We make small electromechanical parts from strip, wire and resin for camera and instrument builders. A customer needs a micro linear stepper slider with an 8 mm motor to move a lens carriage.

1. Stroke: 29 mm usable, at 12 mm/s.
2. Thrust: 0.29 N (30 gf) both ways. The carriage has its own guides.
3. Position: steps of 0.015 mm or finer. The host counts steps and gives no feedback.
4. The carriage must stay where it is with the current off.
5. Supply: 5 V and at most 2.4 W, from the host's two-phase driver. It runs at most a quarter of the time.
6. A crash may load the moving piece with 3 N either way. Frame and stops must survive it.
7. Room: 45 mm long, 12.5 mm wide and 9.5 mm high, without the electrical tail. Mass: at most 6 g.
8. Mounting: a flat pad 3.1 mm below the drive axis. A row of holes lies 5 mm to one side of the axis: two M2 screws 19.5 mm apart and, centred between them, two locating pins 13.5 mm apart that need 1.4 mm holes. The pad ends 5 mm behind the screw nearer the motor; beyond it the floor is 1.5 mm lower.
9. The carriage brings a fork of 0.15 mm spring strip that grips a flat plate 1 to 1.5 mm thick.
10. Electrical connection: a 4-way flex socket, 0.5 mm pitch, for a 0.3 mm thick end.
11. Surroundings: dry, inside a closed housing, 0 to 40 °C. Life: 200,000 strokes.
12. Volume: 500,000 a year. Factory cost aim: 1.20 euro each.
13. Our presses take strip up to 1.5 mm thick, and we can give each unit at most two minutes of hand work.

The designer's answer:

**From step size to screw**

The step size and the power-off hold settle the drive. A small permanent-magnet stepper with ten poles and two phases makes 20 steps a turn, so 0.015 mm a step allows 0.3 mm of travel a turn. A rack would need a pinion 0.1 mm across, or a gear train. A screw takes the step down without either. Ordinary M2 coarse thread has a 0.4 mm pitch and gives 0.02 mm a step, which is too much. M2 x 0.25 gives 0.0125 mm. At 12 mm/s it turns 48 times a second, or 960 steps/s. Its lead angle is only 2.5°, so greased friction locks it.

The fine thread is inefficient; I take 15%. The thrust then needs 0.29 × 0.25 / (2π × 0.15) = 0.08 mN m. Pivot friction adds 0.04 to 0.05. I rate the motor at 0.27 mN m, which leaves half in hand, but that rating is an estimate to be proved.

I make the screw the motor's own shaft. Folding the motor back beside the screw would shorten the slider, but the M2 holes reach 6 mm to one side of the axis and the 8 mm can would reach 9 mm to the other, 15 mm in all where 12.5 mm is allowed. In line, the length works out. The travel of 29.3 mm, a 1.2 mm nut and stops that stand 0.2 and 0.3 mm proud make 31 mm between the ears, and 40.9 mm overall.

**One strip holds everything in line**

The frame is one U-shaped bracket of 0.6 mm galvanised steel with an ear at each end and a flange for the host's screws. In a crash the nut pushes one ear outward and the screw forces the other outward. 3 N at 2.8 mm above the middle of the base gives 8.4 N mm. The base is narrowest near the far ear, 5.6 mm, where the stress is 8.4 / (5.6 × 0.6² / 6) = 25 MPa. Strip of 1 mm would be stiffer, but would take the bracket from 1.5 to 2.5 g and the slider from 5 g to its 6 g limit. The ears' four seats are pierced after folding, so that the bend does not shift them.

The nut must not turn. A 1.5 mm steel rod, 2.9 mm beside the screw, passes through a fork in the nut. A closed hole would fix the distance between screw and rod twice over, and the nut could not be slipped on from the side. The fork has 0.2 mm of play, which lets the nut rock by 0.2 / 2.9 radian at reversal; on this thread that is 0.003 mm of travel. The nut is blanked from 1.2 mm brass strip, within the presses' 1.5 mm, so the carriage's fork has flat faces to grip. Only 0.9 mm of brass lies between thread and fork, and 0.5 mm on the thread's other side, so the thread's hole is drilled and not pierced.

**A motor in 8 mm**

A stator with separately wound teeth would need several tiny coils in each motor, and the cost aim rules that out. I use claw poles: each phase has one ring coil between a drawn cup and a flat inner yoke, each with five claws bent up from its centre hole. The claws stand 9° off the terminal line, so turning a phase end for end shifts it by the 18° that I need. One cup die and one yoke die then serve both phases, at a million pieces each a year.

The claws are 2.3 mm high. Unbent, such a claw uses 2.4 mm of the 2.75 mm from its bend to the centre, and five tips have to fit round that centre, so there is little more to be had. The combs mesh by 0.8 mm. The bore is 4.4 mm and the bonded neodymium magnet 4.1 mm, for an air gap of 0.15 mm.

Each coil has 183 turns of 0.063 mm wire at a mean diameter of 6.55 mm. That is 3.8 m, or 21 ohm: 0.24 A and 1.2 W a phase at 5 V. Both formers and the terminal block are one moulding of glass-filled PPS round the yokes and four bronze pins. The pins are dipped in solder only 0.6 mm from the resin, too close for PA6, which melts at 220 °C.

**Taking the play out of the screw**

Ball bearings at both ends would eat into 1.20 euro, so the screw runs in mouldings of PA6. Its domed tip sits in a shallow cone in the far ear and centres itself there. The 1 mm heel runs in a reamed sleeve at the rear, whose boss reaches into a recess in the magnet to save length.

The tip has to stay seated while the carriage pushes toward the motor, so the preload must exceed 0.29 N. A coil spring would need length behind the heel. A leaf of 0.08 mm spring steel under the end plate takes almost none. Its tongue gives 2.4 N/mm and is deflected by 0.25 mm, for 0.6 N. At assembly the heel's depth is gauged and the far ear set to bring it within 0.05 mm, which keeps the force between 0.48 and 0.72 N. Under a larger load the rotor moves back 0.2 mm, until the tongue lies flat on the end plate. The tongue then carries 1.08 N × 2.7 mm on a root 2.4 mm wide, or 1,140 MPa. Full-hard 301 yields at about 965 MPa, so the strip needs a harder spring temper, which the model doesn't name yet.

**Putting it together**

Magnet, wire, solder and flex tail are bought. The tail has four tracks, A+, B+, A−, B−, and ends in a 0.3 mm thick tongue for the host's socket. Nothing electric moves with the nut.

The coils are wound on the bobbin, and their ends are wrapped on the pins and dipped. The cups slide on from both ends and are laser-spotted at the seam; the front bush is pressed in. Pivot cup and rod go into the bracket. The stator is then aligned on a mandrel with the pivot cup and spotted to its ear. The nut's fork slips on the rod, and the screw with its magnet is turned in from the rear through the bush and the nut. Rear bearing, leaf and end plate close the motor, and the tail is soldered on last. Welded up, it is replaced whole and not repaired.

**Check against the brief**

- Stroke: met. There are 29.3 mm between stops, or 29 mm with 0.15 mm kept clear at each end. At the far stop the nut still has 0.8 mm of its 1.2 mm on the thread.
- Speed and thrust: to be tested; the sums leave half the torque.
- Step: met, 0.0125 mm. The nut has no anti-backlash spring, so the host should approach a position from one side.
- Hold without current: met at the rated load: with a 2.5° lead angle the thread runs back only if friction falls below 0.04, and greased brass on steel has about 0.1. A push toward the motor that exceeds the preload can still shift the carriage by 0.2 mm.
- Supply: met at 20 °C, 5 V and 2.4 W. Missed at 0 °C, where the colder copper would draw 2.6 W. The buyer has to say whether the driver limits the current; if not, the coils need at least 22.6 ohm at 20 °C, which costs torque.
- Crash: the frame meets 3 N at 25 MPa, under a tenth of DX51D's least tensile strength, 270 MPa; the weld spots and moulded stops are to be tested. The home stop is hard, and a nut driven into it at full speed may wedge tighter than the motor can free. The host must home slowly, at half current; the buyer has yet to confirm that, or this stop needs a spring too. At the far stop the leaf gives way and stalls the motor within 16 steps.
- Room: met, 40.9 × 11.1 × 8.2 mm. Mass: met, 5 g.
- Mounting, carriage fork and socket: met, with the pad face 3.1 mm below the axis, holes 19.5 and 13.5 mm apart, and fingers at 0.5 mm pitch. The fork's 0.15 mm fingers fit between nut and ear even at the stops, where 0.2 mm is left at the motor ear and 0.3 mm at the far ear; thicker fingers would meet the motor ear before the nut is home. The can hangs 0.9 mm below the pad's level, within the 1.5 mm given, and starts 0.35 mm beyond the pad's end.
- Heat: to be tested. I expect bush and rear bearing near 80 °C in a 40 °C housing. A hotter host would need a better polyamide.
- Life: to be tested. I estimate 0.05 mm of wear in the cone after 200,000 strokes. The leaf follows it and still gives at least 0.36 N.
- Volume and cost: not costed; parts, tooling and labour have to be added up against 1.20 euro before release. The shared cups and yokes, the moulded bearings and the blanked nut serve both.
- Strip: met, 1.2 mm at most, in the nut. Hand work: to be tested on the line.

Two weak spots remain. The motor hangs on one ear, and 5 N down on its rear end already puts about 95 MPa into the ear's foot, so the slider is to be handled by its flange. The added radial errors may also use about 0.11 mm of the 0.15 mm air gap, and 0.14 mm in the cold once heat has relaxed the plastic, which leaves 0.01 mm. This stays open: the tolerances of the bearing seats have to be worked out, and the magnet made thinner if they don't fit.

design.py (build123d, millimetres) builds the pieces and their assembly, and ends with product, the parts list, where each made piece names the folder of its shop programs. Its other words: bodies: what moves as one, the first standing still; joins: how the copies of a body hold; joints: a tree, each at 0 in the pose drawn; flexible: thin and springy; stops: copies that meet at the end of a range; couples: gears, screws, belts and cables; springs: their two ends; cables: drawn only; order: each copy with the way it comes from, and how far; show: about six seconds of the product at work; stands: false if it is held, hung or bolted down; mounted: what a wall, door or bench holds; in_place: wound, tied or threaded where it sits; yearly: how many are made in a year; spec: the ratings, loads, sizes and flows of such a product; drives: what moves each axis; tools: tool points with their payload.

FILE: design.py
"""8 mm micro linear stepper slider: a two-phase claw-pole motor whose shaft is the lead screw of a forked brass nut."""

import math

from build123d import *


# Layout: x runs along the screw from the inner face of the motor ear; the can lies on the floor.
CAN_D = 8
AXIS_Z = CAN_D / 2
SPAN = 31  # between the ears
ROD_Y = 2.9  # guide rod, beside the screw
NUT_X = 6.1  # motor-side face of the nut
PRESS = 0.05  # interference in the pierced seats: of the rod's knurl and of the mouldings
SLIP = 0.1  # clearance of the pieces that only locate
LEAD_IN = 0.1

# Bracket: its origin is on the screw's axis
SHEET = 0.6  # the ears bear 5 N on the motor's end: the host shields the slider, and it is handled by its flange
BEND_R = 0.5
CORNER_R = 0.3
BASE_DROP = 2.5  # axis to the top of the base
MOTOR_EAR_R = 4.2
EAR_FOOT_Z = BEND_R - BASE_DROP  # where the bends end
MOTOR_FOOT = math.sqrt(MOTOR_EAR_R**2 - EAR_FOOT_Z**2)  # half width of the motor ear at its bend
TIP_NEAR, TIP_FAR, TIP_TOP, TIP_R = -3.9, 2.8, 2.5, 0.8  # far ear: its edges at the bend, its top and its corner
LOBE_Y, LOBE_R = 4.15, 2.2  # the lobe that carries the rod
LOBE_FOOT, LOBE_KNEE, KNEE_R = -1.8, -0.8, 1.2  # its underside
FLANGE_FROM, FLANGE_TO, FLANGE_Y, FLANGE_R = 0.85, 27.6, -6.9, 1.2
CUTOUT_FROM, CUTOUT_TO, CUTOUT_Y = 2.5, 29.2, 1.7  # long notch under the rod
HOLE_MID, HOLE_Y = 14.5, -5
SCREW_HOLE_D, SCREW_HOLE_PITCH = 2.2, 19.5  # clearance for the host's M2 screws (ISO 273 fine)
DOWEL_HOLE_D, DOWEL_HOLE_PITCH = 1.4, 13.5
NICK_PITCH, NICK_W, NICK_DEPTH = 15.6, 0.9, 0.25  # mismatch notches at the ends of the carrier
RIB_X, RIB_L, RIB_W, RIB_H, RIB_R = 16.1, 23.5, 1.6, 0.1, 0.5  # flat top of the stiffening rib

THREAD_D, PITCH = 2, 0.25
SHANK_D = 1.84  # rolling blank
MAGNET_BORE, GLUE_GAP = 1.5, 0.04
SEAT_D = MAGNET_BORE - GLUE_GAP
THREAD_FROM, THREAD_TO, RUN_OUT = -0.6, 30.3, 0.2  # the run-out stays 0.2 clear of the pivot cup's mouth
HEEL_D, HEEL_DOME, HEEL_PLAY = 1, 0.1, 0.04  # rear journal, the height of its dome and its play in the reamed sleeve
TIP_D, TIP_DOME, TIP_PLAY, TIP_X = 1.6, 0.4, 0.15, 31.7  # the tip's dome centres itself in the pivot cup's cone

# Preload: the tongue of a leaf under the end plate presses on the heel, and seats the tip with 0.6 N.
# At 2.4 N/mm that is 0.48 to 0.72 N over the gauged 0.05 either way, and 1.1 N (1140 MPa) with the tongue flat on the plate.
LEAF_T, LEAF_BEND, LEAF_SLIT = 0.08, 0.4, 0.3
TONGUE_L, TONGUE_ROOT, TONGUE_TIP = 2.7, 2.4, 0.8  # root to axis, and its widths at both
FLOAT = 0.2  # the heel can go back so far before the end plate stops it
LEAF_SET = 0.25  # the free tongue stands so much further forward
TONGUE_ANGLE, TONGUE_FREE = (math.degrees(math.atan(lift / TONGUE_L)) for lift in (FLOAT, LEAF_SET))

# Guide rod and nut
ROD_D, ROD_CHAMFER = 1.5, 0.1
BUTT_D = 1.6  # knurled, in the far ear; the running length passes that ear freely
SPIGOT_D, SPIGOT_PLAY = 1.2, 0.05  # in the motor ear, up to its shoulder
ROD_L = SPAN + 2 * SHEET
NUT_T, NUT_H, NUT_NEAR, NUT_FAR = 1.2, 4.2, -1.5, 4.2  # 4.8 turns of thread, under 1 MPa in shear at stall
NUT_R, PRONG_R = 0.3, 0.5
FORK_PLAY, FORK_ROOM = 0.2, 0.25  # across the rod, and behind it

# Stator: its origin is on the axis at the seam, z along the screw, x toward the terminals
CUP_L, CUP_R = 3.8, 0.45
YOKE_T = 0.3  # cups and inner yokes
SEAM_X = -SHEET - CUP_L
WINDOW_W, WINDOW_DEPTH, WINDOW_R = 5.6, 1.3, 0.3
SPOT_R, SPOT_DEPTH, SPOT_PITCH = 0.4, 0.12, 9  # craters of the laser spots, 9 degrees apart; coined into the rims
BORE = 4.4  # across the claws
CLAWS = 5  # on each yoke: 10 poles, 20 steps of 18 degrees
POLE = 180 / CLAWS
YOKE_PHASE = POLE / 4  # turned end for end, a yoke stands half a pole from its twin
CUP_PHASE = POLE - YOKE_PHASE
CLAW_H, CLAW_ROOT, CLAW_TIP, CLAW_BEND = 2.3, 1.5, 0.25, 0.25  # as long as the centre hole's metal gives: the combs mesh by 0.8
CLAW_KNEE = YOKE_T + CLAW_BEND  # where a claw's bend ends
CLAW_FOOT = BORE / 2 + CLAW_KNEE  # where a claw's bend starts
OPENING_D = 5.9  # between the claws
YOKE_D, YOKE_FLAT = 7.36, 3.3
KEY_OUT = (WINDOW_W - SLIP) / 2  # the yokes' lugs key both cups by the window's edges

# Bobbin, coils and terminals
BOBBIN_BORE, BOBBIN_D, POCKET_PLAY = 4.7, 7.3, 0.05
BOBBIN_END = CUP_L - YOKE_T - SLIP
COIL_IN, COIL_OUT, COIL_R = 5.9, 7.2, 0.15
CHEEK_ROOT, CHEEK_RIM = 0.9, 0.45  # the formers' cheeks thicken inward, so that glass-filled PPS fills them
BLOCK_W, BLOCK_T, BLOCK_OUT = 4.4, 2 * (YOKE_T + CHEEK_RIM), 4.7
GROOVE_W, GROOVE_DEPTH = 0.5, 0.15  # the coils' ends pass under the tail in these
PIN_D, PIN_FROM, PIN_TO = 0.3, 3.5, 6
PIN_PITCH, PIN_STAGGER, PIN_POINT = 1.1, 0.25, 0.05
ANCHOR_D, ANCHOR_H = 0.45, 0.15  # the head that holds a pin in the block
PINS = [((k - 1.5) * PIN_PITCH, PIN_STAGGER * (-1) ** k) for k in range(4)]  # y, z of A+, B+, A-, B-
WIRE_D = 0.063  # 183 turns fill 83% of a former
BLOB_D, BLOB_FOOT, BLOB_H = 1, 0.9, 0.95
WRAP_D, WRAP_L, STAND_OFF = 0.5, 0.6, 0.6  # the dipped turns of a coil's end, and how far the block stays out of the pot

# Rotor magnet: it faces 1.5 mm2 of each inner claw and 1.2 of each cup's claw across an air gap of 0.15, for about 0.38 mN m a phase at rest
MAGNET_D, MAGNET_L = 4.1, 6  # 0.4 clear of bush and rear bearing, and 0.2 of the bearing at full float
RECESS_D, RECESS_L = 2.8, 1.2  # the rear bearing's boss reaches into it
SEAT_FROM, SEAT_TO = SEAM_X - MAGNET_L / 2 + RECESS_L, SEAM_X + MAGNET_L / 2
HEEL_X = SEAM_X - CUP_L + FLOAT

# Bearings, greased
PIVOT_FLANGE_D, PIVOT_FLANGE_T = 3, 0.3
PIVOT_D, PIVOT_L, PIVOT_CONE = 2.6, 1.3, 25
BARB_D = 2.78  # ring that locks the pivot cup behind the far ear
BUSH_D, BUSH_BORE, BUSH_NOSE = 3.2, 2.3, 0.2
STAR_ROOM = 0.05  # between the bobbin's ends and the plates of bush and rear bearing, so that ear and leaf seat on the cups
STAR_T = CUP_L - BOBBIN_END - STAR_ROOM
STAR_D, LUG_W = BORE - SLIP, 1.2
BOSS_D, BOSS_L, RELIEF, TONGUE_ROOM = 2.4, 1.6, 0.6, 0.2  # the heel runs in all 0.9 of the land wherever it floats; the tongue lies in the relief
PEG_D, PEG_L, PEG_HOLE, PEG_R = 0.8, 0.35, 0.9, 2.1
PEG_ANGLE = 3 * POLE  # on two lugs, to either side of the tongue's tip

# End plate: its rim and the leaf's lie within 0.03 of the cup's bottom, so that a laser spot fuses all three
PLATE_D, PLATE_T, PLATE_ROLL = 7.4, 0.3, 0.1

FILM_T, FOIL_T = 0.08, 0.035
FILM_OUT = BLOCK_OUT + FOIL_T + FILM_T  # axis to the outer face of its head, which lies on the terminal block
HEAD_BACK, HEAD_FRONT, HEAD_R = -1, 0.8, 0.6
PAD_D, LAND_D, PAD_HOLE = 0.9, 1, 0.6  # each track's pad is plated through to a tinned land on the iron's side
FILM_HOLE = PAD_HOLE + 2 * FOIL_T
HEAD = dict(film=4.6, pitch=PIN_PITCH, track=0.6)
RIBBON = dict(film=3.2, pitch=0.75, track=0.48)
FINGERS = dict(film=2.5, pitch=0.5, track=0.3)  # 4-way FPC socket of 0.5 pitch, 0.3 thick
TAIL_START = (1, -0.15)
TAIL_LEGS = [(-15, 5.9, RIBBON), (55, 4.6, RIBBON), (-5, 1.1, FINGERS), (45, 3.6, FINGERS)]  # heading, length, sizes at its end
TAIL_BENDS = [(0.7, 15, 50, 1), (3.1, 30, 30, 2)]  # start along the first leg, heading, angle, inside radius
FAN_END = 1.9  # along the first leg: the tracks have closed up
STIFFENER_L, STIFFENER_T = 3, 0.3 - FILM_T - FOIL_T  # behind the fingers

# Travel: from the bush's nose to the pivot cup's flange, 29.3 mm
TRAVEL = [round(BUSH_NOSE - NUT_X, 2), round(SPAN - PIVOT_FLANGE_T - NUT_T - NUT_X, 2)]
STROKE = TRAVEL[1] - TRAVEL[0]
THRUST = 0.29  # N: of the motor's 0.27 mN m the thread takes 0.08 at 15% efficiency, and the pivots 0.04
STALL = 3  # N that stops and frame must bear if the nut is crashed into them

ON_BASE = (Align.CENTER, Align.CENTER, Align.MIN)
ON_EDGE = (Align.CENTER, Align.MIN)


def step(point, heading, length):
    """The point that lies length further on along heading."""
    return point[0] + length * math.cos(math.radians(heading)), point[1] + length * math.sin(math.radians(heading))


def rounded(corners):
    """A face through corners (x, y) or (x, y, radius)."""
    with BuildSketch(mode=Mode.PRIVATE) as face:
        with BuildLine():
            Polyline(*[c[:2] for c in corners], close=True)
        make_face()
        for x, y, radius in (c for c in corners if len(c) == 3):
            fillet(face.vertices().sort_by_distance((x, y, 0))[0], radius)
    return face.sketch


def flange_edge():
    """Near edge of the base in four runs: from the motor ear's bend, the two notches, on to the far ear's bend."""
    nicks = [[(x - NICK_W / 2, FLANGE_Y), (x, FLANGE_Y + NICK_DEPTH, NICK_W / 2), (x + NICK_W / 2, FLANGE_Y)]
             for x in (HOLE_MID - NICK_PITCH / 2, HOLE_MID + NICK_PITCH / 2)]
    return [[(BEND_R, -MOTOR_FOOT), (FLANGE_FROM, -MOTOR_FOOT, CORNER_R), (FLANGE_FROM, FLANGE_Y, FLANGE_R)], *nicks,
            [(FLANGE_TO, FLANGE_Y, FLANGE_R), (FLANGE_TO, TIP_NEAR, SHEET), (SPAN - BEND_R, TIP_NEAR)]]


def cutout_edge():
    """Far edge of the base in two runs: from the far ear's bend into the cutout, and out of it to the motor ear's bend."""
    return [[(SPAN - BEND_R, TIP_FAR), (CUTOUT_TO, TIP_FAR, CORNER_R), (CUTOUT_TO, CUTOUT_Y, CORNER_R)],
            [(CUTOUT_FROM, CUTOUT_Y, CORNER_R), (CUTOUT_FROM, MOTOR_FOOT, CORNER_R), (BEND_R, MOTOR_FOOT)]]


def tip_ear():
    """Outline (y, z) of the far ear above its bend."""
    return [(TIP_NEAR, EAR_FOOT_Z), (TIP_NEAR, TIP_TOP, TIP_R), (LOBE_Y, TIP_TOP, LOBE_R), (LOBE_Y, LOBE_KNEE, KNEE_R), (TIP_FAR, LOBE_FOOT, CORNER_R), (TIP_FAR, EAR_FOOT_Z)]


def flange_holes():
    """Diameter, x and y of the flange's four holes."""
    return [(d, HOLE_MID + side * pitch / 2, HOLE_Y) for d, pitch in ((SCREW_HOLE_D, SCREW_HOLE_PITCH), (DOWEL_HOLE_D, DOWEL_HOLE_PITCH)) for side in (-1, 1)]


def seats():
    """Diameter, x and y of the ears' four holes: for bush, pivot cup, and the rod's spigot and butt."""
    return [(BUSH_D, -SHEET, 0), (PIVOT_D, SPAN, 0), (SPIGOT_D + SPIGOT_PLAY, -SHEET, ROD_Y), (BUTT_D - PRESS, SPAN, ROD_Y)]


def rib(level):
    with BuildPart(mode=Mode.PRIVATE) as emboss:
        with BuildSketch(Plane.XY.offset(level)):
            with Locations((RIB_X, 0)):
                RectangleRounded(RIB_L + 2 * RIB_H, RIB_W + 2 * RIB_H, RIB_R + RIB_H)
        extrude(amount=RIB_H, taper=45)
    return emboss.part


def make_bracket():
    underside = -BASE_DROP - SHEET
    with BuildPart() as bracket:
        with BuildSketch(Plane.XY.offset(underside)):
            add(rounded(sum(flange_edge() + cutout_edge(), [])))
            for d, x, y in flange_holes():
                with Locations((x, y)):
                    Circle(d / 2, mode=Mode.SUBTRACT)
        extrude(amount=SHEET)
        # The rib is embossed: it stands on top and is hollow underneath.
        add(rib(-BASE_DROP))
        add(rib(underside), mode=Mode.SUBTRACT)
        for x, near, far, way in ((BEND_R, -MOTOR_FOOT, MOTOR_FOOT, 1), (SPAN - BEND_R, TIP_NEAR, TIP_FAR, -1)):
            with BuildSketch(Plane.YZ.offset(x)):
                with Locations(((near + far) / 2, underside)):
                    Rectangle(far - near, SHEET, align=ON_EDGE)
            revolve(axis=Axis((x, 0, EAR_FOOT_Z), (0, way, 0)), revolution_arc=90)
        with BuildSketch(Plane.YZ):
            Circle(MOTOR_EAR_R)
            with Locations((0, EAR_FOOT_Z)):
                Rectangle(2 * MOTOR_EAR_R, CAN_D, align=ON_EDGE, mode=Mode.INTERSECT)
        extrude(amount=-SHEET)
        with BuildSketch(Plane.YZ.offset(SPAN)):
            add(rounded(tip_ear()))
        extrude(amount=SHEET, dir=(1, 0, 0))
        for size, x, y in seats():
            with BuildSketch(Plane.YZ.offset(x)):
                with Locations((y, 0)):
                    Circle(size / 2)
            extrude(amount=SHEET, mode=Mode.SUBTRACT)
    return bracket.part


def dome_radius(diameter, height):
    return (diameter**2 / 4 + height**2) / (2 * height)


def screw_steps(thread_d):
    """Half section (r, z) of the lead screw between its two domes; z is the slider's x."""
    heel, seat, shank, crest, tip = HEEL_D / 2, SEAT_D / 2, SHANK_D / 2, thread_d / 2, TIP_D / 2
    thread = [(shank, THREAD_FROM - PITCH / 2), (crest, THREAD_FROM)] if crest > shank else []
    return [(heel, HEEL_X + HEEL_DOME), (heel, SEAT_FROM), (seat - LEAD_IN, SEAT_FROM), (seat, SEAT_FROM + LEAD_IN), (seat, SEAT_TO), (shank, SEAT_TO),
            *thread, (crest, THREAD_TO), (tip, THREAD_TO + RUN_OUT), (tip, TIP_X - TIP_DOME)]


def make_lead_screw():
    steps = screw_steps(THREAD_D)
    with BuildPart() as screw:
        with BuildSketch(Plane.XZ):
            with BuildLine():
                TangentArc((0, HEEL_X), steps[0], tangent=(1, 0))
                Polyline(*steps)
                TangentArc((0, TIP_X), steps[-1], tangent=(1, 0))
                Line((0, TIP_X), (0, HEEL_X))
            make_face()
        revolve(axis=Axis.Z)
    return screw.part


def tongue_outline(grow=0.0):
    """The flat tongue, from its root on +x to its round tip past the axis; with grow, the room round it."""
    taper = (TONGUE_ROOT - TONGUE_TIP) / 2 / TONGUE_L
    end = TONGUE_TIP / 2 + grow
    half = [(TONGUE_L + grow, TONGUE_ROOT / 2 + grow + grow * taper), (-end, end * (1 - taper), end / 2)]
    return half + [(x, -y, *radius) for x, y, *radius in half[::-1]]


def leaf_slit():
    """The slit that frees the tongue; its round ends reach past the root."""
    outer, inner = tongue_outline(LEAF_SLIT), tongue_outline()
    ends = [(TONGUE_L + LEAF_SLIT, y, LEAF_SLIT / 3) for _, y in (outer[-1], inner[-1], inner[0], outer[0])]
    return [*outer[1:-1], *ends[:2], *inner[::-1], *ends[2:]]


def make_preload_spring():
    """z = 0 is the face on the rear cup, and the tongue's root lies on +x."""
    root = Axis((TONGUE_L, 0, LEAF_BEND), (0, 1, 0))
    with BuildPart() as spring:
        with BuildSketch():
            Circle(PLATE_D / 2)
            add(rounded(leaf_slit()), mode=Mode.SUBTRACT)
            add(rounded(tongue_outline()), mode=Mode.SUBTRACT)
            with Locations(*pegs()):
                Circle(PEG_HOLE / 2, mode=Mode.SUBTRACT)
        extrude(amount=-LEAF_T)
        with BuildSketch(Plane.YZ.offset(TONGUE_L)):
            Rectangle(TONGUE_ROOT, LEAF_T, align=(Align.CENTER, Align.MAX))
        revolve(axis=root, revolution_arc=TONGUE_ANGLE)
        with BuildSketch(Plane(Pos(root.position) * Rot(0, TONGUE_ANGLE, 0) * Pos(-root.position))):
            add(rounded(tongue_outline()))
        extrude(amount=-LEAF_T)
    return spring.part


def rod_steps():
    """Half section (r, z) of the guide rod between its chamfers: the spigot, the running length, a lead-in and the butt."""
    ear = ROD_L - SHEET
    return [(SPIGOT_D / 2, ROD_CHAMFER), (SPIGOT_D / 2, SHEET), (ROD_D / 2, SHEET), (ROD_D / 2, ear - LEAD_IN), (BUTT_D / 2, ear), (BUTT_D / 2, ROD_L - ROD_CHAMFER)]


def make_guide_rod():
    with BuildPart() as rod:
        with BuildSketch(Plane.XZ):
            Polygon((0, 0), (SPIGOT_D / 2 - ROD_CHAMFER, 0), *rod_steps(), (BUTT_D / 2 - ROD_CHAMFER, ROD_L), (0, ROD_L), align=None)
        revolve(axis=Axis.Z)
    return rod.part


def nut_outline():
    """The nut's plate with its fork; the thread is at the origin and the rod along +x."""
    top, gap = NUT_H / 2, (ROD_D + FORK_PLAY) / 2
    half = [(NUT_NEAR, top, NUT_R), (NUT_FAR, top, PRONG_R), (NUT_FAR, gap, NUT_R), (ROD_Y - ROD_D / 2 - FORK_ROOM, gap, ROD_D / 2)]
    return [(x, -y, r) for x, y, r in half] + half[::-1]


def make_nut():
    with BuildPart() as nut:
        with BuildSketch():
            add(rounded(nut_outline()))
            Circle(THREAD_D / 2, mode=Mode.SUBTRACT)
        extrude(amount=NUT_T)
        chamfer(nut.faces().sort_by(Axis.Z)[0].inner_wires()[0].edges(), LEAD_IN)
    return nut.part


def claw(play=0.0):
    """One pole tooth on the +x side, bent up from a plate that lies on z = 0; with play, the room that it needs."""
    root, tip, knee = CLAW_ROOT / 2 + play, CLAW_TIP / 2 + play, CLAW_KNEE
    with BuildPart(mode=Mode.PRIVATE) as tooth:
        with BuildSketch(Plane.YZ.offset(CLAW_FOOT)):
            Rectangle(2 * root, YOKE_T + play, align=ON_EDGE)
        revolve(axis=Axis((CLAW_FOOT, 0, knee), (0, 1, 0)), revolution_arc=90)
        with BuildSketch(Plane.YZ.offset(BORE / 2)):
            Polygon((-root, knee), (root, knee), (tip, CLAW_H + play), (-tip, CLAW_H + play), align=None)
        extrude(amount=YOKE_T + play)
    return tooth.part


def claw_opening(phase):
    """What is left of a yoke's centre hole once the claws stand up."""
    with BuildSketch(mode=Mode.PRIVATE) as opening:
        Circle(OPENING_D / 2)
        with PolarLocations(CLAW_FOOT, CLAWS, phase):
            Rectangle(CLAW_ROOT, CLAW_ROOT, align=(Align.MIN, Align.CENTER), mode=Mode.SUBTRACT)
    return opening.sketch


def weld_spots():
    return [(*step((0, 0), side + k * SPOT_PITCH, CAN_D / 2 + SPOT_R - SPOT_DEPTH), CUP_L) for side in (-90, 90) for k in (-1, 0, 1)]


def window():
    """The notch in a cup's rim through which the terminal block comes out."""
    with BuildPart(mode=Mode.PRIVATE) as notch:
        with BuildSketch(Plane.YZ.offset(BORE / 2)):
            with Locations((0, CUP_L)):
                RectangleRounded(WINDOW_W, 2 * WINDOW_DEPTH, WINDOW_R)
        extrude(amount=CAN_D / 2)
    return notch.part


def make_stator_cup():
    with BuildPart() as cup:
        Cylinder(CAN_D / 2, CUP_L, align=ON_BASE)
        fillet(cup.edges().filter_by(GeomType.CIRCLE).sort_by(Axis.Z)[0], CUP_R)
        offset(amount=-YOKE_T, openings=cup.faces().sort_by(Axis.Z)[-1])
        extrude(claw_opening(CUP_PHASE), amount=YOKE_T, mode=Mode.SUBTRACT)
        with PolarLocations(0, CLAWS, CUP_PHASE):
            add(claw())
        add(window(), mode=Mode.SUBTRACT)
        with Locations(*weld_spots()):
            Sphere(SPOT_R, mode=Mode.SUBTRACT)
    return cup.part


def yoke_lugs():
    """Rim of the inner yoke from one lug across the flat to the other."""
    side = [(math.sqrt(d**2 / 4 - y**2), y) for d, y in ((YOKE_D, KEY_OUT), (CAN_D, KEY_OUT), (CAN_D, BLOCK_W / 2))] + [(YOKE_FLAT, BLOCK_W / 2)]
    return [(x, -y) for x, y in side] + side[::-1]


def make_inner_yoke():
    lugs = yoke_lugs()
    with BuildPart() as yoke:
        with BuildSketch():
            with BuildLine():
                Polyline(*lugs)
                ThreePointArc(lugs[-1], (-YOKE_D / 2, 0), lugs[0])
            make_face()
            add(claw_opening(YOKE_PHASE), mode=Mode.SUBTRACT)
        extrude(amount=YOKE_T)
        with PolarLocations(0, CLAWS, YOKE_PHASE):
            add(claw())
    return yoke.part


# The rear phase is the front phase turned end for end about the terminals.
PHASES = [Location(), Rot(180, 0, 0)]
CUP_PLACE = Pos(0, 0, CUP_L) * Rot(180, 0, 0)
PIN_PLACES = [Pos(PIN_FROM, y, z) * Rot(0, 90, 0) for y, z in PINS]


def coil_section(diameter):
    """Section (r, z) of the front former's groove, filled to that diameter."""
    cheek = CHEEK_ROOT + (CHEEK_RIM - CHEEK_ROOT) * (diameter - COIL_IN) / (BOBBIN_D - COIL_IN)
    return rounded([(COIL_IN / 2, YOKE_T + CHEEK_ROOT, COIL_R), (diameter / 2, YOKE_T + cheek), (diameter / 2, BOBBIN_END - cheek), (COIL_IN / 2, BOBBIN_END - CHEEK_ROOT, COIL_R)])


def make_bobbin():
    """Both coil formers and the terminal block, moulded in one round the two inner yokes and the four pins."""
    yoke, pin, pocket = make_inner_yoke(), make_terminal_pin(), claw(POCKET_PLAY)
    with BuildPart() as bobbin:
        Cylinder(BOBBIN_D / 2, 2 * BOBBIN_END)
        with BuildSketch(Plane.XZ):
            add(coil_section(BOBBIN_D))
            mirror(about=Plane.XZ)
        revolve(axis=Axis.Z, mode=Mode.SUBTRACT)
        Box(BLOCK_OUT, BLOCK_W, BLOCK_T, align=(Align.MIN, Align.CENTER, Align.CENTER))
        with Locations(*[(BLOCK_OUT, y, z + math.copysign(BLOCK_T / 2 - PIN_D / 2, z)) for y, z in PINS]):
            Box(GROOVE_DEPTH, GROOVE_W, BLOCK_T + GROOVE_W - PIN_D, align=(Align.MAX, Align.CENTER, Align.CENTER), mode=Mode.SUBTRACT)
        Hole(BOBBIN_BORE / 2)
        # Resin fills the hollow under each claw's bend, flush with its face, so that the cores draw out past the claws.
        with Locations(*PHASES), PolarLocations(BORE / 2, CLAWS, YOKE_PHASE):
            Box(CLAW_KNEE, CLAW_ROOT, CLAW_KNEE, align=(Align.MIN, Align.CENTER, Align.MIN))
        with Locations(*PHASES):
            add(yoke, mode=Mode.SUBTRACT)
            with Locations(CUP_PLACE), PolarLocations(0, CLAWS, CUP_PHASE):
                add(pocket, mode=Mode.SUBTRACT)
        with Locations(*PIN_PLACES):
            add(pin, mode=Mode.SUBTRACT)
    return bobbin.part


def make_coil():
    with BuildPart() as coil:
        with BuildSketch(Plane.XZ):
            add(coil_section(COIL_OUT))
        revolve(axis=Axis.Z)
    return coil.part


def make_terminal_pin():
    with BuildPart() as pin:
        Cylinder(PIN_D / 2, PIN_TO - PIN_FROM, align=ON_BASE)
        chamfer(pin.edges().filter_by(GeomType.CIRCLE).sort_by(Axis.Z)[-1], PIN_POINT)
        Cylinder(ANCHOR_D / 2, ANCHOR_H, align=ON_BASE)
    return pin.part


def make_dip_solder():
    """A coil's end, wrapped up its pin; only these outer turns are dipped, which burns their enamel off."""
    with BuildPart() as wrap:
        Cylinder(WRAP_D / 2, WRAP_L, align=ON_BASE)
        Hole(PIN_D / 2)
    return wrap.part


def make_solder_joint():
    """A blob that stands on the tail's land, fills its plated hole and takes in the dipped turns."""
    through = FILM_T + 2 * FOIL_T
    wrap = STAND_OFF - through
    with BuildPart() as joint:
        with BuildSketch(Plane.XZ):
            with BuildLine():
                Polyline((WRAP_D / 2, BLOB_H), (WRAP_D / 2, wrap), (PIN_D / 2, wrap), (PIN_D / 2, -through), (PAD_HOLE / 2, -through), (PAD_HOLE / 2, 0), (BLOB_FOOT / 2, 0))
                ThreePointArc((BLOB_FOOT / 2, 0), (BLOB_D / 2, BLOB_H / 3), (WRAP_D / 2, BLOB_H))
            make_face()
        revolve(axis=Axis.Z)
    return joint.part


def make_magnet():
    with BuildPart() as magnet:
        Cylinder(MAGNET_D / 2, MAGNET_L)
        chamfer(magnet.edges().filter_by(GeomType.CIRCLE), LEAD_IN)
        with Locations(Plane(magnet.faces().sort_by(Axis.Z)[0])):
            CounterBoreHole(MAGNET_BORE / 2, RECESS_D / 2, RECESS_L)
    return magnet.part


def make_pivot_cup():
    """z = 0 is the inner face of the far ear. The tip's dome runs in a cone at the bottom of the bore, which closes in as the cup is pressed home."""
    bore, body, slope = (TIP_D + TIP_PLAY + PRESS) / 2, (PIVOT_D + PRESS) / 2, math.radians(PIVOT_CONE)
    apex = TIP_X - SPAN + dome_radius(TIP_D, TIP_DOME) * (1 / math.cos(slope) - 1)
    with BuildPart() as cup:
        with BuildSketch(Plane.XZ):
            Polygon((0, apex), (bore, apex - bore * math.tan(slope)), (bore, LEAD_IN - PIVOT_FLANGE_T), (bore + LEAD_IN, -PIVOT_FLANGE_T),
                    (PIVOT_FLANGE_D / 2, -PIVOT_FLANGE_T), (PIVOT_FLANGE_D / 2, 0), (body, 0), (body, SHEET), (BARB_D / 2, SHEET + LEAD_IN),
                    (PIVOT_D / 2 - LEAD_IN, PIVOT_L - 2 * LEAD_IN), (TIP_D / 2, PIVOT_L), (0, PIVOT_L), align=None)
        revolve(axis=Axis.Z)
    return cup.part


def star(phase):
    """A disc with five lugs that pass between a cup's claws, and centre it by their ends, pressed into the cup's opening."""
    with BuildSketch(mode=Mode.PRIVATE) as plate:
        Circle(STAR_D / 2)
        with PolarLocations(0, CLAWS, phase):
            Rectangle(OPENING_D, LUG_W, align=(Align.MIN, Align.CENTER))
        Circle((OPENING_D + PRESS) / 2, mode=Mode.INTERSECT)
    return plate.sketch


def make_locating_bush():
    """z = 0 is the motor's face: the star is shut in between bobbin and ear, and the nose, pressed through the ear, is the nut's home stop."""
    with BuildPart() as bush:
        extrude(star(YOKE_PHASE), amount=-STAR_T)
        chamfer([e for e in bush.edges().group_by(Axis.Z)[0].filter_by(GeomType.CIRCLE) if e.radius > BORE / 2], LEAD_IN)
        Cylinder((BUSH_D + PRESS) / 2, SHEET + BUSH_NOSE, align=ON_BASE)
        chamfer(bush.edges().filter_by(GeomType.CIRCLE).sort_by(Axis.Z)[-1], LEAD_IN)
        Hole(BUSH_BORE / 2)
    return bush.part


def make_rear_bearing():
    """z = 0 is the leaf's face, with the tongue's root on +x: a sleeve on a star, which is shut in between bobbin and leaf."""
    with BuildPart() as bearing:
        extrude(star(POLE), amount=STAR_T)
        chamfer([e for e in bearing.edges().group_by(Axis.Z)[-1].filter_by(GeomType.CIRCLE) if e.radius > BORE / 2], LEAD_IN)
        Cylinder(BOSS_D / 2, BOSS_L, align=ON_BASE)
        with Locations((0, 0, BOSS_L)):
            CounterSinkHole((HEEL_D + HEEL_PLAY) / 2, (HEEL_D + HEEL_PLAY) / 2 + LEAD_IN, counter_sink_angle=90)
        extrude(rounded(tongue_outline(TONGUE_ROOM)), amount=RELIEF, dir=(0, 0, 1), mode=Mode.SUBTRACT)
        with BuildSketch():
            with Locations(*pegs()):
                Circle(PEG_D / 2)
        extrude(amount=-PEG_L)
        chamfer(bearing.edges().group_by(Axis.Z)[0], LEAD_IN)
    return bearing.part


def pegs():
    """Centres of the rear bearing's two pegs, which locate leaf and end plate."""
    return [step((0, 0), side * PEG_ANGLE, PEG_R) for side in (-1, 1)]


def make_end_plate():
    with BuildPart() as plate:
        with BuildSketch():
            Circle(PLATE_D / 2)
            with Locations(*pegs()):
                Circle(PEG_HOLE / 2, mode=Mode.SUBTRACT)
        extrude(amount=PLATE_T)
        fillet(plate.faces().sort_by(Axis.Z)[0].outer_wire().edges(), PLATE_ROLL)
    return plate.part


def tail_stations():
    """Lines across the flat tail: centre, direction, stretch along that line, sizes."""
    first, skew = TAIL_LEGS[0][0], TAIL_BENDS[0][1]
    stations = [((HEAD_FRONT, 0), 90, 1, HEAD), (step(TAIL_START, first, FAN_END), skew + 90, 1 / math.cos(math.radians(skew - first)), RIBBON)]
    point = TAIL_START
    for (heading, length, sizes), (onward, *_) in zip(TAIL_LEGS, TAIL_LEGS[1:] + TAIL_LEGS[-1:]):
        point = step(point, heading, length)
        stations.append((point, (heading + onward) / 2 + 90, 1 / math.cos(math.radians(onward - heading) / 2), sizes))
    return stations


def tail_line(offset_of):
    """Corners of a line along the flat tail, offset_of(sizes) to the left of its middle."""
    return [step(centre, across, stretch * offset_of(sizes)) for centre, across, stretch, sizes in tail_stations()]


def film_outline():
    lower, upper = (tail_line(lambda sizes: side * sizes["film"] / 2) for side in (-1, 1))
    for edge in (lower, upper):
        edge[2:-1] = [(*corner, HEAD_R) for corner in edge[2:-1]]
    return [(HEAD_BACK, -HEAD["film"] / 2, HEAD_R), *lower, *upper[::-1], (HEAD_BACK, HEAD["film"] / 2, HEAD_R)]


def pad(k):
    """Centre of pad k on the flat tail."""
    return -PINS[k][1], -PINS[k][0]


def track_outline(k):
    x, y = pad(k)
    lower, upper = (tail_line(lambda sizes: (1.5 - k) * sizes["pitch"] + side * sizes["track"] / 2) for side in (-1, 1))
    r, neck = PAD_D / 2, HEAD["track"] / 2
    return [(x - r, y - r, 0.9 * r), (x + neck, y - r), (x + r, y - neck), *lower, *upper[::-1], (x + r, y + neck), (x + neck, y + r), (x - r, y + r, 0.9 * r)]


def tail_bends():
    """For each bend: its frame on the flat (x across the bend), its length there, its angle and its radius."""
    return [(Pos(*step(TAIL_START, TAIL_LEGS[0][0], start)) * Rot(0, 0, heading), math.radians(angle) * (radius + FILM_T / 2), angle, radius)
            for start, heading, angle, radius in TAIL_BENDS]


def rolled(angle, radius):
    return Pos(0, 0, -radius) * Rot(0, angle, 0) * Pos(0, 0, radius)


def tail_places():
    """Where the flat lies before, between and beyond the bends."""
    places = [Location()]
    for frame, length, angle, radius in tail_bends():
        places.append(places[-1] * frame * rolled(angle, radius) * Pos(-length, 0, 0) * frame.inverse())
    return places


def tail_layer(flat, level, thickness):
    """A layer of the tail, from level upward: flat stretches are extruded, bends are lofted."""
    stretches = []
    for (frame, length, angle, radius), place in zip(tail_bends(), tail_places()):
        local = frame.inverse() * flat.face()
        stretches.append(place * frame * Pos(0, 0, level) * Solid.extrude(local.split(Plane.YZ, Keep.BOTTOM), (0, 0, thickness)))
        sections = []
        for share in (0, 0.25, 0.5, 0.75, 1):
            cut = local.split(Plane.YZ.offset(share * length), Keep.TOP).edges().sort_by(Axis.X)
            low, high = sorted(v.Y for v in next(e for e in cut if all(abs(v.X - share * length) < 1e-6 for v in e.vertices())).vertices())
            section = Wire.make_polygon([(0, low, level), (0, high, level), (0, high, level + thickness), (0, low, level + thickness)])
            sections.append(place * frame * rolled(share * angle, radius) * section)
        stretches.append(Solid.make_loft(sections))
        flat = frame * local.split(Plane.YZ.offset(length), Keep.TOP)
    return stretches + [tail_places()[-1] * Pos(0, 0, level) * Solid.extrude(flat.face(), (0, 0, thickness))]


def make_tail_film():
    with BuildSketch() as flat:
        add(rounded(film_outline()))
        with Locations(*[pad(k) for k in range(4)]):
            Circle(FILM_HOLE / 2, mode=Mode.SUBTRACT)
    layer = tail_layer(flat.sketch, 0, FILM_T)
    with BuildPart() as film:
        add(layer)
    return film.part


def track(k):
    """An etched track with its pad, its plated hole and its land on the outer face."""
    with BuildSketch() as flat:
        add(rounded(track_outline(k)))
    layer = tail_layer(flat.sketch, FILM_T, FOIL_T)
    with BuildPart() as foil:
        add(layer)
        with Locations(pad(k)):
            Cylinder(FILM_HOLE / 2, FILM_T, align=ON_BASE)
            Cylinder(LAND_D / 2, FOIL_T, align=(Align.CENTER, Align.CENTER, Align.MAX))
            Cylinder(PAD_HOLE / 2, LAND_D, mode=Mode.SUBTRACT)
    return foil.part


def make_track_a_plus():
    return track(0)


def make_track_b_plus():
    return track(1)


def make_track_a_minus():
    return track(2)


def make_track_b_minus():
    return track(3)


def make_stiffener():
    with BuildPart() as stiffener:
        Box(STIFFENER_L, FINGERS["film"], STIFFENER_T, align=ON_BASE)
    return stiffener.part


ALONG = Plane((0, 0, AXIS_Z), x_dir=(0, 1, 0), z_dir=(1, 0, 0)).location  # z along the screw, x toward the rod
STATOR = Plane((SEAM_X, 0, AXIS_Z), x_dir=(0, -1, 0), z_dir=(1, 0, 0)).location
REAR = STATOR * Pos(0, 0, -CUP_L) * Rot(0, 0, CUP_PHASE)  # the rear cup's bottom, x toward one of its claws
TAIL = Plane((SEAM_X, -FILM_OUT, AXIS_Z), x_dir=(-1, 0, 0), z_dir=(0, 1, 0)).location
TAIL_END = TAIL * tail_places()[-1] * Pos(*tail_stations()[-1][0]) * Rot(0, 0, TAIL_LEGS[-1][0])


def coil_lead(y, z):
    """A coil's end: along the side of the terminal block, and through its groove to the foot of its pin, up which it is wrapped."""
    side, foot = math.copysign(1, z), BLOCK_OUT - GROOVE_DEPTH / 2
    beside = side * (BLOCK_T / 2 + WIRE_D)
    way = [((math.sqrt(COIL_OUT**2 / 4 - y**2), y, beside), (1, 0, 0)), ((foot - 3 * WIRE_D, y, beside), (1, 0, 0)), ((foot, y, z + side * PIN_D / 2), (0, 0, -side))]
    return {"d": WIRE_D, "finish": "copper", "through": [["frame", list((STATOR * Pos(p)).position), list((STATOR * Pos(d)).position - STATOR.position)] for p, d in way]}


if __name__ == "__main__":
    cup, yoke, coil = make_stator_cup(), make_inner_yoke(), make_coil()
    pin, wrap, solder = make_terminal_pin(), make_dip_solder(), make_solder_joint()
    assembly = Compound(children=[
        Pos(0, 0, AXIS_Z) * make_bracket(),  # Bracket-1
        ALONG * Pos(ROD_Y, 0, -SHEET) * make_guide_rod(),  # Guide rod-1
        ALONG * Pos(0, 0, SPAN) * make_pivot_cup(),  # Pivot cup-1
        ALONG * make_lead_screw(),  # Lead screw-1
        ALONG * Pos(0, 0, NUT_X) * make_nut(),  # Nut-1
        STATOR * make_magnet(),  # Rotor magnet-1
        STATOR * make_bobbin(),  # Bobbin-1
        *[STATOR * phase * yoke for phase in PHASES],  # Inner yoke
        *[STATOR * phase * coil for phase in PHASES],  # Coil
        *[STATOR * phase * CUP_PLACE * cup for phase in PHASES],  # Stator cup
        STATOR * Pos(0, 0, CUP_L) * make_locating_bush(),  # Locating bush-1
        REAR * make_rear_bearing(),  # Rear bearing-1
        REAR * make_preload_spring(),  # Preload spring-1
        REAR * Pos(0, 0, -LEAF_T - PLATE_T) * make_end_plate(),  # End plate-1
        *[STATOR * place * pin for place in PIN_PLACES],  # Terminal pin
        *[STATOR * place * Pos(0, 0, BLOCK_OUT + STAND_OFF - PIN_FROM) * wrap for place in PIN_PLACES],  # Dip solder
        *[STATOR * place * Pos(0, 0, FILM_OUT + FOIL_T - PIN_FROM) * solder for place in PIN_PLACES],  # Solder joint
        TAIL * make_tail_film(),  # Tail film-1
        TAIL * make_track_a_plus(),  # Track A plus-1
        TAIL * make_track_b_plus(),  # Track B plus-1
        TAIL * make_track_a_minus(),  # Track A minus-1
        TAIL * make_track_b_minus(),  # Track B minus-1
        TAIL_END * Pos(-STIFFENER_L / 2, 0, -STIFFENER_T) * make_stiffener(),  # Stiffener-1
    ])

TRACKS = ["Track A plus", "Track B plus", "Track A minus", "Track B minus"]
X, BACK, SIDE = [1, 0, 0], [-1, 0, 0], [0, -1, 0]
FLEX = "polyimide flex cable, 4-way, 0.5 A, etched, with cover film, tinned lands and 0.5 pitch fingers"

product = {
    "name": "8 mm micro linear stepper slider",
    "yearly": 500000,
    "pieces": {
        "Bracket": {"folder": "bracket", "material": "galvanised steel DX51D", "finish": "zinc steel"},
        "Guide rod": {"folder": "guide_rod", "material": "stainless steel 304", "finish": "stainless steel"},
        "Pivot cup": {"folder": "pivot_cup", "material": "PA6", "finish": "black plastic"},
        "Lead screw": {"folder": "lead_screw", "material": "stainless steel 304", "finish": "stainless steel",
                       "threads": [{"male": True, "d": THREAD_D, "pitch": PITCH, "from": [0, 0, THREAD_TO], "to": [0, 0, THREAD_FROM]}]},
        "Preload spring": {"folder": "preload_spring", "material": "stainless spring steel 301", "finish": "stainless steel", "flexible": True},
        "Nut": {"folder": "nut", "material": "brass C260", "finish": "brass",
                "threads": [{"male": False, "d": THREAD_D, "pitch": PITCH, "from": [0, 0, 0], "to": [0, 0, NUT_T]}]},
        "Rotor magnet": {"bought": "bonded NdFeB ring magnet 4.1 x 1.5 x 6, recessed, 10 poles", "material": "neodymium", "finish": "dark grey paint", "grams": 0.37},
        "Bobbin": {"folder": "bobbin", "material": "PPS-GF40", "finish": "black plastic"},
        "Inner yoke": {"folder": "inner_yoke", "material": "galvanised steel DX51D", "finish": "zinc steel"},
        "Coil": {"bought": "enamelled copper wire 0.063 mm, 183 turns, 21 ohm 5 V", "material": "copper", "finish": "#8c1f14 paint", "grams": 0.11},
        "Stator cup": {"folder": "stator_cup", "material": "galvanised steel DX51D", "finish": "zinc steel"},
        "Locating bush": {"folder": "locating_bush", "material": "PA6", "finish": "black plastic"},
        "Rear bearing": {"folder": "rear_bearing", "material": "PA6", "finish": "black plastic"},
        "End plate": {"folder": "end_plate", "material": "stainless steel 304", "finish": "stainless steel"},
        "Terminal pin": {"folder": "terminal_pin", "material": "phosphor bronze", "finish": "tin"},
        "Dip solder": {"bought": "tin solder SAC305", "material": "tin", "finish": "chrome", "grams": 0.0006},
        "Solder joint": {"bought": "flux-cored tin solder wire SAC305", "material": "tin", "finish": "chrome", "grams": 0.004},
        # The tail comes from a flex maker in one piece: film, tracks and stiffener are the layers of that one cable.
        "Tail film": {"bought": FLEX, "material": "polyimide", "finish": "#c8741c plastic", "flexible": True, "grams": 0.006},
        **{name: {"bought": FLEX, "material": "copper", "finish": "#6b2f08 paint", "flexible": True, "grams": 0.003} for name in TRACKS},
        "Stiffener": {"bought": FLEX, "material": "polyimide", "finish": "#c8741c plastic", "grams": 0.002},
    },
    "bodies": {"frame": ["Bracket-1"], "rotor": ["Lead screw-1", "Rotor magnet-1"], "nut": ["Nut-1"]},
    "joins": [
        ["Guide rod-1", "Bracket-1", "press"],  # by its knurl
        ["Pivot cup-1", "Bracket-1", "press"],  # the preload seats its flange, and its ring locks behind the ear
        *[["Locating bush-1", other, "press"] for other in ("Bracket-1", "Stator cup-1")],
        ["Rear bearing-1", "Stator cup-2", "press"],
        ["Rotor magnet-1", "Lead screw-1", "glue"],
        *[["Bobbin-1", f"Inner yoke-{n}", "overmould"] for n in (1, 2)],
        *[[f"Coil-{n}", "Bobbin-1", "linked"] for n in (1, 2)],
        # Every weld is a few pulsed laser spots of half a joule each, and no seam
        ["Stator cup-1", "Stator cup-2", "weld"],  # three above and three below
        *[[f"Stator cup-{n}", f"Inner yoke-{n}", "weld"] for n in (1, 2)],  # the same six spots
        ["Stator cup-1", "Bracket-1", "weld"],  # round the cup's corner
        ["End plate-1", "Stator cup-2", "weld"],  # six spots round the rim, through the leaf's edge
        *[["Bobbin-1", f"Terminal pin-{n}", "overmould"] for n in (1, 2, 3, 4)],
        *[[f"Dip solder-{n}", f"Terminal pin-{n}", "solder"] for n in (1, 2, 3, 4)],
        *[[f"Solder joint-{n}", other, "solder"] for n, name in enumerate(TRACKS, 1) for other in (f"Terminal pin-{n}", f"{name}-1")],
    ],
    "joints": [
        {"name": "slide", "type": "slide", "on": "frame", "moves": "nut", "at": [NUT_X, ROD_Y, AXIS_Z], "axis": X, "range": TRAVEL},
        {"name": "screw", "type": "hinge", "on": "frame", "moves": "rotor", "at": [SEAM_X, 0, AXIS_Z], "axis": X},
    ],
    "stops": [{"joint": "slide", "at": TRAVEL[0], "between": ["Nut-1", "Locating bush-1"]}, {"joint": "slide", "at": TRAVEL[1], "between": ["Nut-1", "Pivot cup-1"]}],
    "couples": [{"follows": "screw", "drive": "slide", "ratio": -360 / PITCH, "between": ["Lead screw-1", "Nut-1"]}],
    "springs": [{"copy": "Preload spring-1", "from": ["frame", list((REAR * Pos(TONGUE_L, 0, 0)).position)], "to": ["rotor", [HEEL_X, 0, AXIS_Z]]}],
    "drives": [{"joint": "slide", "by": ["Stator cup-1", "Rotor magnet-1"], "rated": THRUST, "peak": 0.5, "speed": 12, "brake": False}],
    "tools": [{"on": "Nut-1", "at": [NUT_X + NUT_T / 2, 0, AXIS_Z + NUT_H / 2], "payload_kg": 0.03}],
    # Supply: 5 V, 0.6 A, from the host's dual H-bridge through the 4-way tail; the host stops the axis by disabling the bridge.
    # Phase A, 21 ohm, 0.24 A: Track A plus, pin 1, Coil-1, pin 3, Track A minus.
    # Phase B, 21 ohm, 0.24 A: Track B plus, pin 2, Coil-2, pin 4, Track B minus.
    # The host ramps up from 480 steps/s, limits the current and cuts it at rest: a stroke warms the motor 9 K, so it runs a quarter of the time at most.
    # There is no brake, encoder, fuse or switch: the thread locks itself, and the host counts steps and keeps 0.15 mm off either stop.
    # Homing: toward the motor at half current and 2 mm/s, on to the bush. The tip stays seated, so the datum is rigid; backing off takes 0.11 mN m, and gets full current.
    # An overrun at the far stop lifts the rotor against the leaf, which stalls it within 16 steps. The home stop is hard: the host must not meet it at full speed.
    "cables": [coil_lead(y, z) for y, z in PINS],
    "order": [
        {"group": "stator", "steps": [
            {"put": ["Inner yoke-1"]},
            {"put": ["Inner yoke-2"], "from": BACK, "travel": 5},
            {"put": [f"Terminal pin-{n}" for n in (1, 2, 3, 4)], "from": SIDE, "travel": 4},
            {"put": ["Bobbin-1"], "in_place": "poured"},  # injection-moulded round yokes and pins
            {"put": ["Coil-1", "Coil-2"], "in_place": "wound"},
            {"put": [f"Dip solder-{n}" for n in (1, 2, 3, 4)], "from": SIDE, "travel": 3},  # taken up molten from the pot
            {"put": ["Stator cup-1"], "from": X, "travel": 8},
            {"put": ["Stator cup-2"], "from": BACK, "travel": 8},
            {"put": ["Locating bush-1"], "from": X, "travel": 4}]},  # pressed flush: the ram stops on the cup
        {"group": "rotor", "steps": [
            {"put": ["Lead screw-1"]},
            {"put": ["Rotor magnet-1"], "from": BACK, "travel": 10}]},
        {"put": ["Bracket-1"]},
        {"put": ["Pivot cup-1"], "path": [[-4, 0, 0], [0, 0, 10]]},
        {"put": ["Guide rod-1"], "from": X, "travel": 35},  # with an anvil behind each ear
        {"put": ["@stator"], "from": BACK, "travel": 10},  # a mandrel aligns its bore with the pivot cup while it is welded
        {"put": ["Nut-1"], "from": SIDE, "travel": 10},  # its fork on the rod; a fixture holds it until the screw is in
        {"put": ["@rotor"], "from": BACK, "travel": 45},  # screwed through the nut
        {"put": ["Rear bearing-1"], "from": BACK, "travel": 20},  # pressed flush; then the heel's depth is gauged, and the far ear is set to bring it within 0.05
        {"put": ["Preload spring-1"], "from": BACK, "travel": 22},  # on the two pegs, with grease on its tongue
        {"put": ["End plate-1"], "from": BACK, "travel": 24},  # pressed home against the spring, then welded
        {"put": [f"{name}-1" for name in ["Tail film", *TRACKS, "Stiffener"]], "from": SIDE, "travel": 5},
        *[{"put": [f"Solder joint-{n}"], "in_place": "poured"} for n in (1, 2, 3, 4)],  # melted on with an iron
    ],
    "show": [{"move": {"slide": TRAVEL[1]}, "seconds": 2, "steady": True}, {"move": {"slide": TRAVEL[0]}, "seconds": 2.5, "steady": True},
             {"move": {"slide": 8}, "seconds": 1.2, "steady": True}, {"move": {"slide": 0}, "seconds": 0.8, "steady": True}],
    "stands": False,
    "mounted": ["Bracket-1"],
    "spec": {"grams": 5, "volts": 5, "watts": 2.4, "mates": [["Bracket-1", f"holes {SCREW_HOLE_PITCH}"]],
             "work": [{"drive": "screw", "by": "motor", "out": "slide", "travel": STROKE, "newtons": THRUST, "rated": 0.27}],
             "loads": [{"on": "Nut-1", "newtons": STALL, "way": way} for way in (X, BACK)]},
}
